Subject: Weld-on face seal glands for our 1 inch gas lines

Hello,

We build high-purity lines for nitrogen, argon, clean dry air and pure water. The tubes are clamped rigidly, and fitters must be able to lift a valve or filter out sideways without pulling the line apart. We need the gland for the tube side of a face seal coupling, with a butt weld end. We buy the nut, the body and its polymer L-ring elsewhere. About 3,000 glands a year.

The tube is ASTM A269, 25.4 mm outside, 1.65 mm wall. Our orbital weld head needs 19.1 mm of straight outside to clamp and an end square within 0.5 degrees. The body has a 20.6 mm passage, a ring sealing at 28 mm diameter and a metal nose that stops the squeeze. The nut's thread passes 39.9 mm; its lip has a 31.1 mm hole with a 0.5 mm chamfer. These sizes come from drawings. The series has no public standard, and we have not yet measured a nut.

Pressure is 150 bar at room temperature and 100 bar at 200 °C, with metal stress at most 60% of certified yield at that temperature. The joint must also hold 1e-5 mbar when we evacuate a line. The bore must be Ra 0.3 µm or smoother, and nothing inside may trap particles or hold water when the line is drained. Our valve boxes leave 50 mm from sealing face to weld.

We aim to pay no more than 30 euros each, cleaned and bagged. We know you are a precision machining shop, that your lathes take work up to 42 mm across, and that one operator minds two machines. The order carries no money for dies.

Regards,
Line Engineering

## Design

**What the brief fixes, and the loads**

The tube fixes one end of the gland, and the body and nut fix most of the other. What remains open is how the two ends join, the metal, the lengths and the way it is made.

Pressure pushes the gland off the body over the ring's 28 mm circle: 15 MPa × π/4 × 28² = 9.2 kN. That load goes through the flange into the nut. The same pressure tries to burst the thin stub.

**1. Nothing enters the body**

A spigot in the body's passage would centre the gland well, but the clamped tube would have to move back by the spigot's length before a valve came out. The gland therefore ends in a flat face, and the valve slides out sideways. The face has no bead or groove: the ring sits in the body's recess, and a bead would add to the squeeze that the metal nose is there to set.

**2. One piece, not a flange welded to a tube**

A flange ring welded onto a piece of tube would save metal. It would also add a second weld in the load path, with a crevice that would leak trapped gas into an evacuated line if penetration is incomplete, and another operation to pay for. One solid piece has neither.

**3. Flange and step sized from the nut**

- The flange is 39.6 mm in diameter, 0.3 mm under the nut's 39.9 mm thread bore.
- It is 8.0 mm thick. Shear where it meets the step is 9,236 N / (π × 30.75 × 8) = 12 MPa.
- The nut's lip bears between its own chamfer, at 32.1 mm, and the flange's rounded edge, at 38.8 mm. That is 373 mm², so pressure alone puts 25 MPa on the shoulder.
- Behind the flange is a step of 30.75 ±0.05 mm, which leaves 0.3 to 0.4 mm of play in the nut's hole. Without it the lip would have 5.7 mm of play over the stub, and only the thread crests against the flange rim would keep the nut central.
- The corner under the shoulder has a 0.4 mm radius, which the nut's 0.5 mm chamfer clears.

The step is 7.5 mm long. It is also the grip for the second set-up and the thick section in which the bore changes size.

**4. A cone between two bores**

The body's passage is 20.6 mm and the tube's bore is 22.1 mm. A straight 20.6 mm bore would give the weld end a 2.4 mm wall against the tube's 1.65 mm, with a 0.75 mm ledge at the weld. A straight 22.1 mm bore would move that ledge to the body.

So the mouth is 20.6 mm through the flange, then widens to 22.1 mm over the length of the step. The slope is 0.75 mm a side in 7.5 mm, with no ledge. The cone ends where the stub begins, so beyond its root blend the stub has the tube's wall.

The mouth's edge is left square, only freed of burrs. Rounded by even 0.2 mm, it would leave a groove of that depth where gland and body meet.

**5. Stub length from the weld head**

The stub is 25.4 mm outside and joins the step with a 1.5 mm blend, because the wall jumps there from 1.65 to 4.3 mm. The overall length is 41.2 mm, which leaves 24.2 mm straight. The head needs 19.1 mm. With the nut pushed up to the shoulder, a lip up to 14.1 mm thick still leaves that length clear.

**6. Steel chosen by the stub's stress**

With the tolerances at their worst, the stub wall is 1.575 mm. Equivalent stress at the bore is √3 × p × Ro² / (Ro² − Ri²). With Ro 12.65 and Ri 11.075 mm, it is 111 MPa at 150 bar.

Plain 316L, at 170 MPa yield, would work at 0.65 and miss the 60% rule. A thicker stub would no longer match the tube. I therefore specify 316L bar dual-certified as 316/316L, with at least 205 MPa yield, which gives 0.54. Its low carbon suits the weld.

The same wall allows a rating of 165 bar up to 38 °C (122 MPa, 0.60), falling with the steel's expected yield to 115 bar at 200 °C and 110 bar at 232 °C.

**7. Turned from bar**

Forging would waste less steel, but there is no money for dies, and every working surface would still need turning. Castings risk pores in a wall that must hold clean gas. Bar of 40 mm fits the lathes and leaves 0.2 mm a side to clean up the flange. The price is swarf: about 45 mm of bar weighs 0.45 kg, and the gland about 0.1 kg.

**8. Finish only where it earns its cost**

The bore is electropolished to Ra 0.25 µm. The outside stays as turned, which serves the price aim. The sealing face and weld end are masked, so the face stays flat and the weld end square. The face is finely turned to Ra 0.4 µm, flat within 0.025 mm, with tool marks running round and never across the seal. It is parallel to the shoulder within 0.05 mm, so the nut presses it down evenly.

**Making**

1. Grip the bar. Face the weld end, turn the outside, then drill and bore. Outside diameters rise toward the chuck, and cutting bore and stub in one grip keeps the wall even. Part off.
2. Hold the step in a collet with the shoulder against its nose. Finish face and rim, and free the mouth's edge of burrs without rounding it. Nothing grips the thin stub.
3. Edges are rounded in the lathe program: 0.4 mm on flange and step. This saves the operator hand work. The mouth and the weld end stay sharp. There is no tumbling, which would nick the face.
4. Electropolish the bore, which is turned about 0.01 mm a side small to allow for it.
5. Passivate, wash in pure water, dry with nitrogen, cap and double bag.

**Bought in**

The certified bar, and caps and bags for packing. Nut, ring and body are the customer's.

**Assembly on site**

1. Leave the face capped. Cut the tube square, deburr and degrease it.
2. Slide the nut over the stub, thread toward the face. It is trapped once the weld is made.
3. Clamp gland and tube in the weld head without a gap, swap the cap for a vented purge plug, purge with argon, weld and inspect.
4. Remove the plug, put a clean ring in the body and line up the gland.
5. Run the nut up by hand, then tighten it to the metal stop while holding the body. Test with helium.

**Check against the brief**

| Target | Verdict |
|---|---|
| Sideways removal | Met: nothing projects past the face |
| Tube match, 25.4 × 1.65 mm | Met: both diameters within ±0.05 mm |
| Straight length, 19.1 mm | Met: 24.2 mm |
| End square within 0.5° | Met: end and stub are turned in one grip. Against the sealing face, a 0.2 mm band over 25.4 mm allows 0.45° |
| Face to weld, 50 mm | Met: 41.2 mm |
| Fit in nut | Met on the drawing sizes; to be tested on a real nut |
| 150 bar cold, 60% of yield | Met in the straight stub: 54%. The stress at its root, where the change of wall adds bending, and in the flange under nut preload has to be worked out before release, then tested |
| 100 bar at 200 °C | To be tested. The stub's 74 MPa is 52% of the 143 MPa yield expected at 232 °C, but the bar is certified only cold. Joint and ring also to be tested |
| 1e-5 mbar | To be tested with the ring |
| Bore Ra 0.3 µm | Met: 0.25 µm specified throughout |
| No particle traps | Met inside the gland; missed at the joint, see below |
| Drains dry | Missed if the line falls toward the face by less than the cone's slope, 5.7°; met inside the gland if it falls toward the weld. At the joint, the ledge can hold water either way |
| 30 euros | Not costed. Bar stock, two set-ups and bore-only polishing serve it |
| 3,000 a year | Met: about 12 per working day, turned without dies |

**Weak spots, and what must change**

- The flange will not pass a nut with a 1 1/2 inch thread; it needs 1 5/8-20 or larger. Measure a nut before the first batch.
- In a line that falls gently toward the face, the cone holds back water up to 0.75 mm deep, which must be blown out. To let it drain, the stub and its bore must sit 0.75 mm above the flange's axis, so that the bottom of the bore runs straight. That costs an off-centre set-up and a mark for the welder. How to bore the cone, which would then lean, and the bending added to the stub have to be worked out.
- Play between nut and gland can shift the gland sideways by up to 0.2 mm, and play in the thread adds to that, leaving a small ledge where it meets the body. The ledge has no cheap cure, as a centring rim would block the valve's way out: how deep a ledge can the lines bear?
- The face is bare, soft steel. A gland with a radial scratch must be cut off and replaced together with a piece of its tube, since the cut leaves the clamped tube too short to reach the body.

The model that follows does not yet have the raised stub and bore. That change holds up its release, and so do the stress sums for root and flange and your answer about the ledge.

design.py (build123d, millimetres) builds the pieces and their assembly, and ends with product, the parts list, where each made piece names the folder of its shop programs. Its other words: bodies: what moves as one, the first standing still; order: each copy with the way it comes from, and how far; stands: false if it is held, hung or bolted down; part_of: the larger machine; yearly: how many are made in a year; spec: the ratings, loads, sizes and flows of such a product; tolerances: datums, sizes and fits that matter, by piece.

FILE: design.py
from build123d import *


# Weld end: mates with tube 1 x 0.065 inch (ASTM A269), square and unchamfered for orbital welding
TUBE_D = 25.4
TUBE_WALL = 1.65
TUBE_BORE = TUBE_D - 2 * TUBE_WALL
LENGTH = 41.2

# Seal end: for the ring, body and nut of a 1 inch L-ring face seal, which are sold apart.
# The series has no public standard: flange and step are to be checked against a real nut.
# Its thread must be 1 5/8-20 UN or larger; a nut with a 1 1/2 inch thread does not pass the flange.
FLANGE_D = 39.6
FLANGE_T = 8.0
STEP_MAX = 30.8  # centres the nut
STEP_BAND = 0.1  # h10
STEP_D = STEP_MAX - STEP_BAND / 2  # drawn and turned in the middle of its band
STEP_L = 7.5
STEP_END = FLANGE_T + STEP_L
MOUTH_D = 20.6  # its edge stays square: rounded, it would leave a groove against the body
NUT_PLAY = 0.3  # on diameter, over flange and step
NUT_CHAMFER = 0.5  # of the nut's hole

# Inside the step the bore widens from the mouth's size to the tube's, without a ledge
CONE_START = FLANGE_T
CONE_END = STEP_END

BLEND_R = 1.5  # root of the stub
SHOULDER_R = 0.4  # root of the shoulder, cleared by the nut's chamfer
EDGE_R = 0.4  # edges of flange and step

BORE_RA = 0.25  # the whole bore: mouth, cone and stub
FACE_RA = 0.4
FACE_FLAT = 0.025

# Working pressure of the metal, deg C: bar. At each, the thinnest stub works at 0.6 of yield at most.
MIN_YIELD = 205  # MPa when cold, certified for the bar; it falls to 143 at 232 C
BAR_UP_TO_C = {38: 165, 100: 140, 150: 125, 200: 115, 232: 110}
COLD_BAR = max(BAR_UP_TO_C.values())
RANGE_C = [-53, max(BAR_UP_TO_C)]  # of the joint, if its ring is PTFE


def make_gland():
    """Axis along z, sealing face on z = 0."""
    with BuildPart() as gland:
        with BuildSketch(Plane.XZ) as section:
            with BuildLine():
                Polyline(
                    (MOUTH_D / 2, 0),
                    (FLANGE_D / 2, 0),
                    (FLANGE_D / 2, FLANGE_T),
                    (STEP_D / 2, FLANGE_T),
                    (STEP_D / 2, STEP_END),
                    (TUBE_D / 2, STEP_END),
                    (TUBE_D / 2, LENGTH),
                    (TUBE_BORE / 2, LENGTH),
                    (TUBE_BORE / 2, CONE_END),
                    (MOUTH_D / 2, CONE_START),
                    close=True,
                )
            make_face()
            for d, z, radius in (
                (FLANGE_D, 0, EDGE_R),
                (FLANGE_D, FLANGE_T, EDGE_R),
                (STEP_D, FLANGE_T, SHOULDER_R),
                (STEP_D, STEP_END, EDGE_R),
                (TUBE_D, STEP_END, BLEND_R),
            ):
                fillet(section.vertices().sort_by_distance((d / 2, z, 0))[0], radius)
        revolve(axis=Axis.Z)
    return gland.part


AXIS_HEIGHT = FLANGE_D / 2

if __name__ == "__main__":
    assembly = Compound(children=[
        Location((0, 0, AXIS_HEIGHT), (0, 90, 0)) * make_gland(),  # Gland-1
    ])

ON_FACE = [(MOUTH_D + FLANGE_D) / 4, 0, 0]
ON_RIM = [FLANGE_D / 2, 0, FLANGE_T / 2]
ON_SHOULDER = [(STEP_D + FLANGE_D) / 4, 0, FLANGE_T]
ON_STEP = [STEP_D / 2, 0, FLANGE_T + STEP_L / 2]
ON_STUB = [TUBE_D / 2, 0, (STEP_END + LENGTH) / 2]
IN_MOUTH = [MOUTH_D / 2, 0, CONE_START / 2]
IN_STUB = [TUBE_BORE / 2, 0, (CONE_END + LENGTH) / 2]
ON_WELD_END = [(TUBE_D - TUBE_WALL) / 2, 0, LENGTH]

product = {
    "name": "Face seal gland, 1 inch tube butt weld",
    "yearly": 3000,
    # The bar is dual-certified 316/316L to ASTM A479, with MIN_YIELD; named as 316L
    "pieces": {"Gland": {"folder": "gland", "material": "stainless steel 316L", "finish": "satin stainless steel"}},
    "bodies": {"gland": ["Gland-1"]},
    "order": [{"put": ["Gland-1"]}],
    "stands": False,  # in use it is welded to its tube and clamped by the nut
    "part_of": "high-purity gas line",
    "spec": {
        "size": [LENGTH, FLANGE_D, FLANGE_D],
        "grams": 100,
        "mates": [
            # A butt weld to the tube's end, named by the tube's outside size
            ["Gland-1", "tube 25.4", [LENGTH, 0, AXIS_HEIGHT], [1, 0, 0]],
            ["Gland-1", "L-ring face seal 1 inch gland", [0, 0, AXIS_HEIGHT], [-1, 0, 0]],
        ],
        "nut": {"least_thread_bore": round(FLANGE_D + NUT_PLAY, 1), "hole": STEP_MAX + NUT_PLAY,
                "hole_chamfer": NUT_CHAMFER},
        "wetted": ["Gland-1"],
        "meets": ["N2", "Ar", "clean dry air", "pure water"],
        "vacuum": ["Gland-1"],
        "mbar": 1e-6,
        "bake_c": 150,
        "bar": COLD_BAR,  # when warm, bar_up_to_c holds
        "bar_up_to_c": BAR_UP_TO_C,
        "range_c": RANGE_C,
        "celsius": RANGE_C,
        "loads": [{"in": "Gland-1", "bar": COLD_BAR}],
        "flows": [{"of": "nitrogen", "bar": COLD_BAR, "in": [1, 0, AXIS_HEIGHT],
                   "out": [LENGTH - 1, 0, AXIS_HEIGHT], "bore": 20}],
    },
    "tolerances": {"Gland": {
        "general": "ISO 2768-mK",
        "datums": [ON_FACE, ON_STUB],
        "features": [
            {"at": ON_FACE, "place": FACE_FLAT / 2, "ra": FACE_RA},  # plus or minus: the band is its flatness
            {"at": ON_SHOULDER, "place": 0.1, "parallel": 0.05},  # to the sealing face
            {"at": ON_RIM, "size": [-0.1, 0.1]},
            {"at": ON_STEP, "size": [-STEP_BAND / 2, STEP_BAND / 2]},
            {"at": ON_STUB, "size": [-0.05, 0.05]},
            {"at": IN_MOUTH, "size": [-0.1, 0.1], "ra": BORE_RA},
            {"at": IN_STUB, "size": [-0.05, 0.05], "position": 0.05, "ra": BORE_RA},
            {"at": ON_WELD_END, "place": 0.1},  # a band of 0.2 over the tube's end: square within 0.5 degrees
        ],
        "notes": [f"Ra {BORE_RA} over the whole bore, the cone included",
                  "Edge between mouth and sealing face left square, only freed of burrs"],
    }},
}
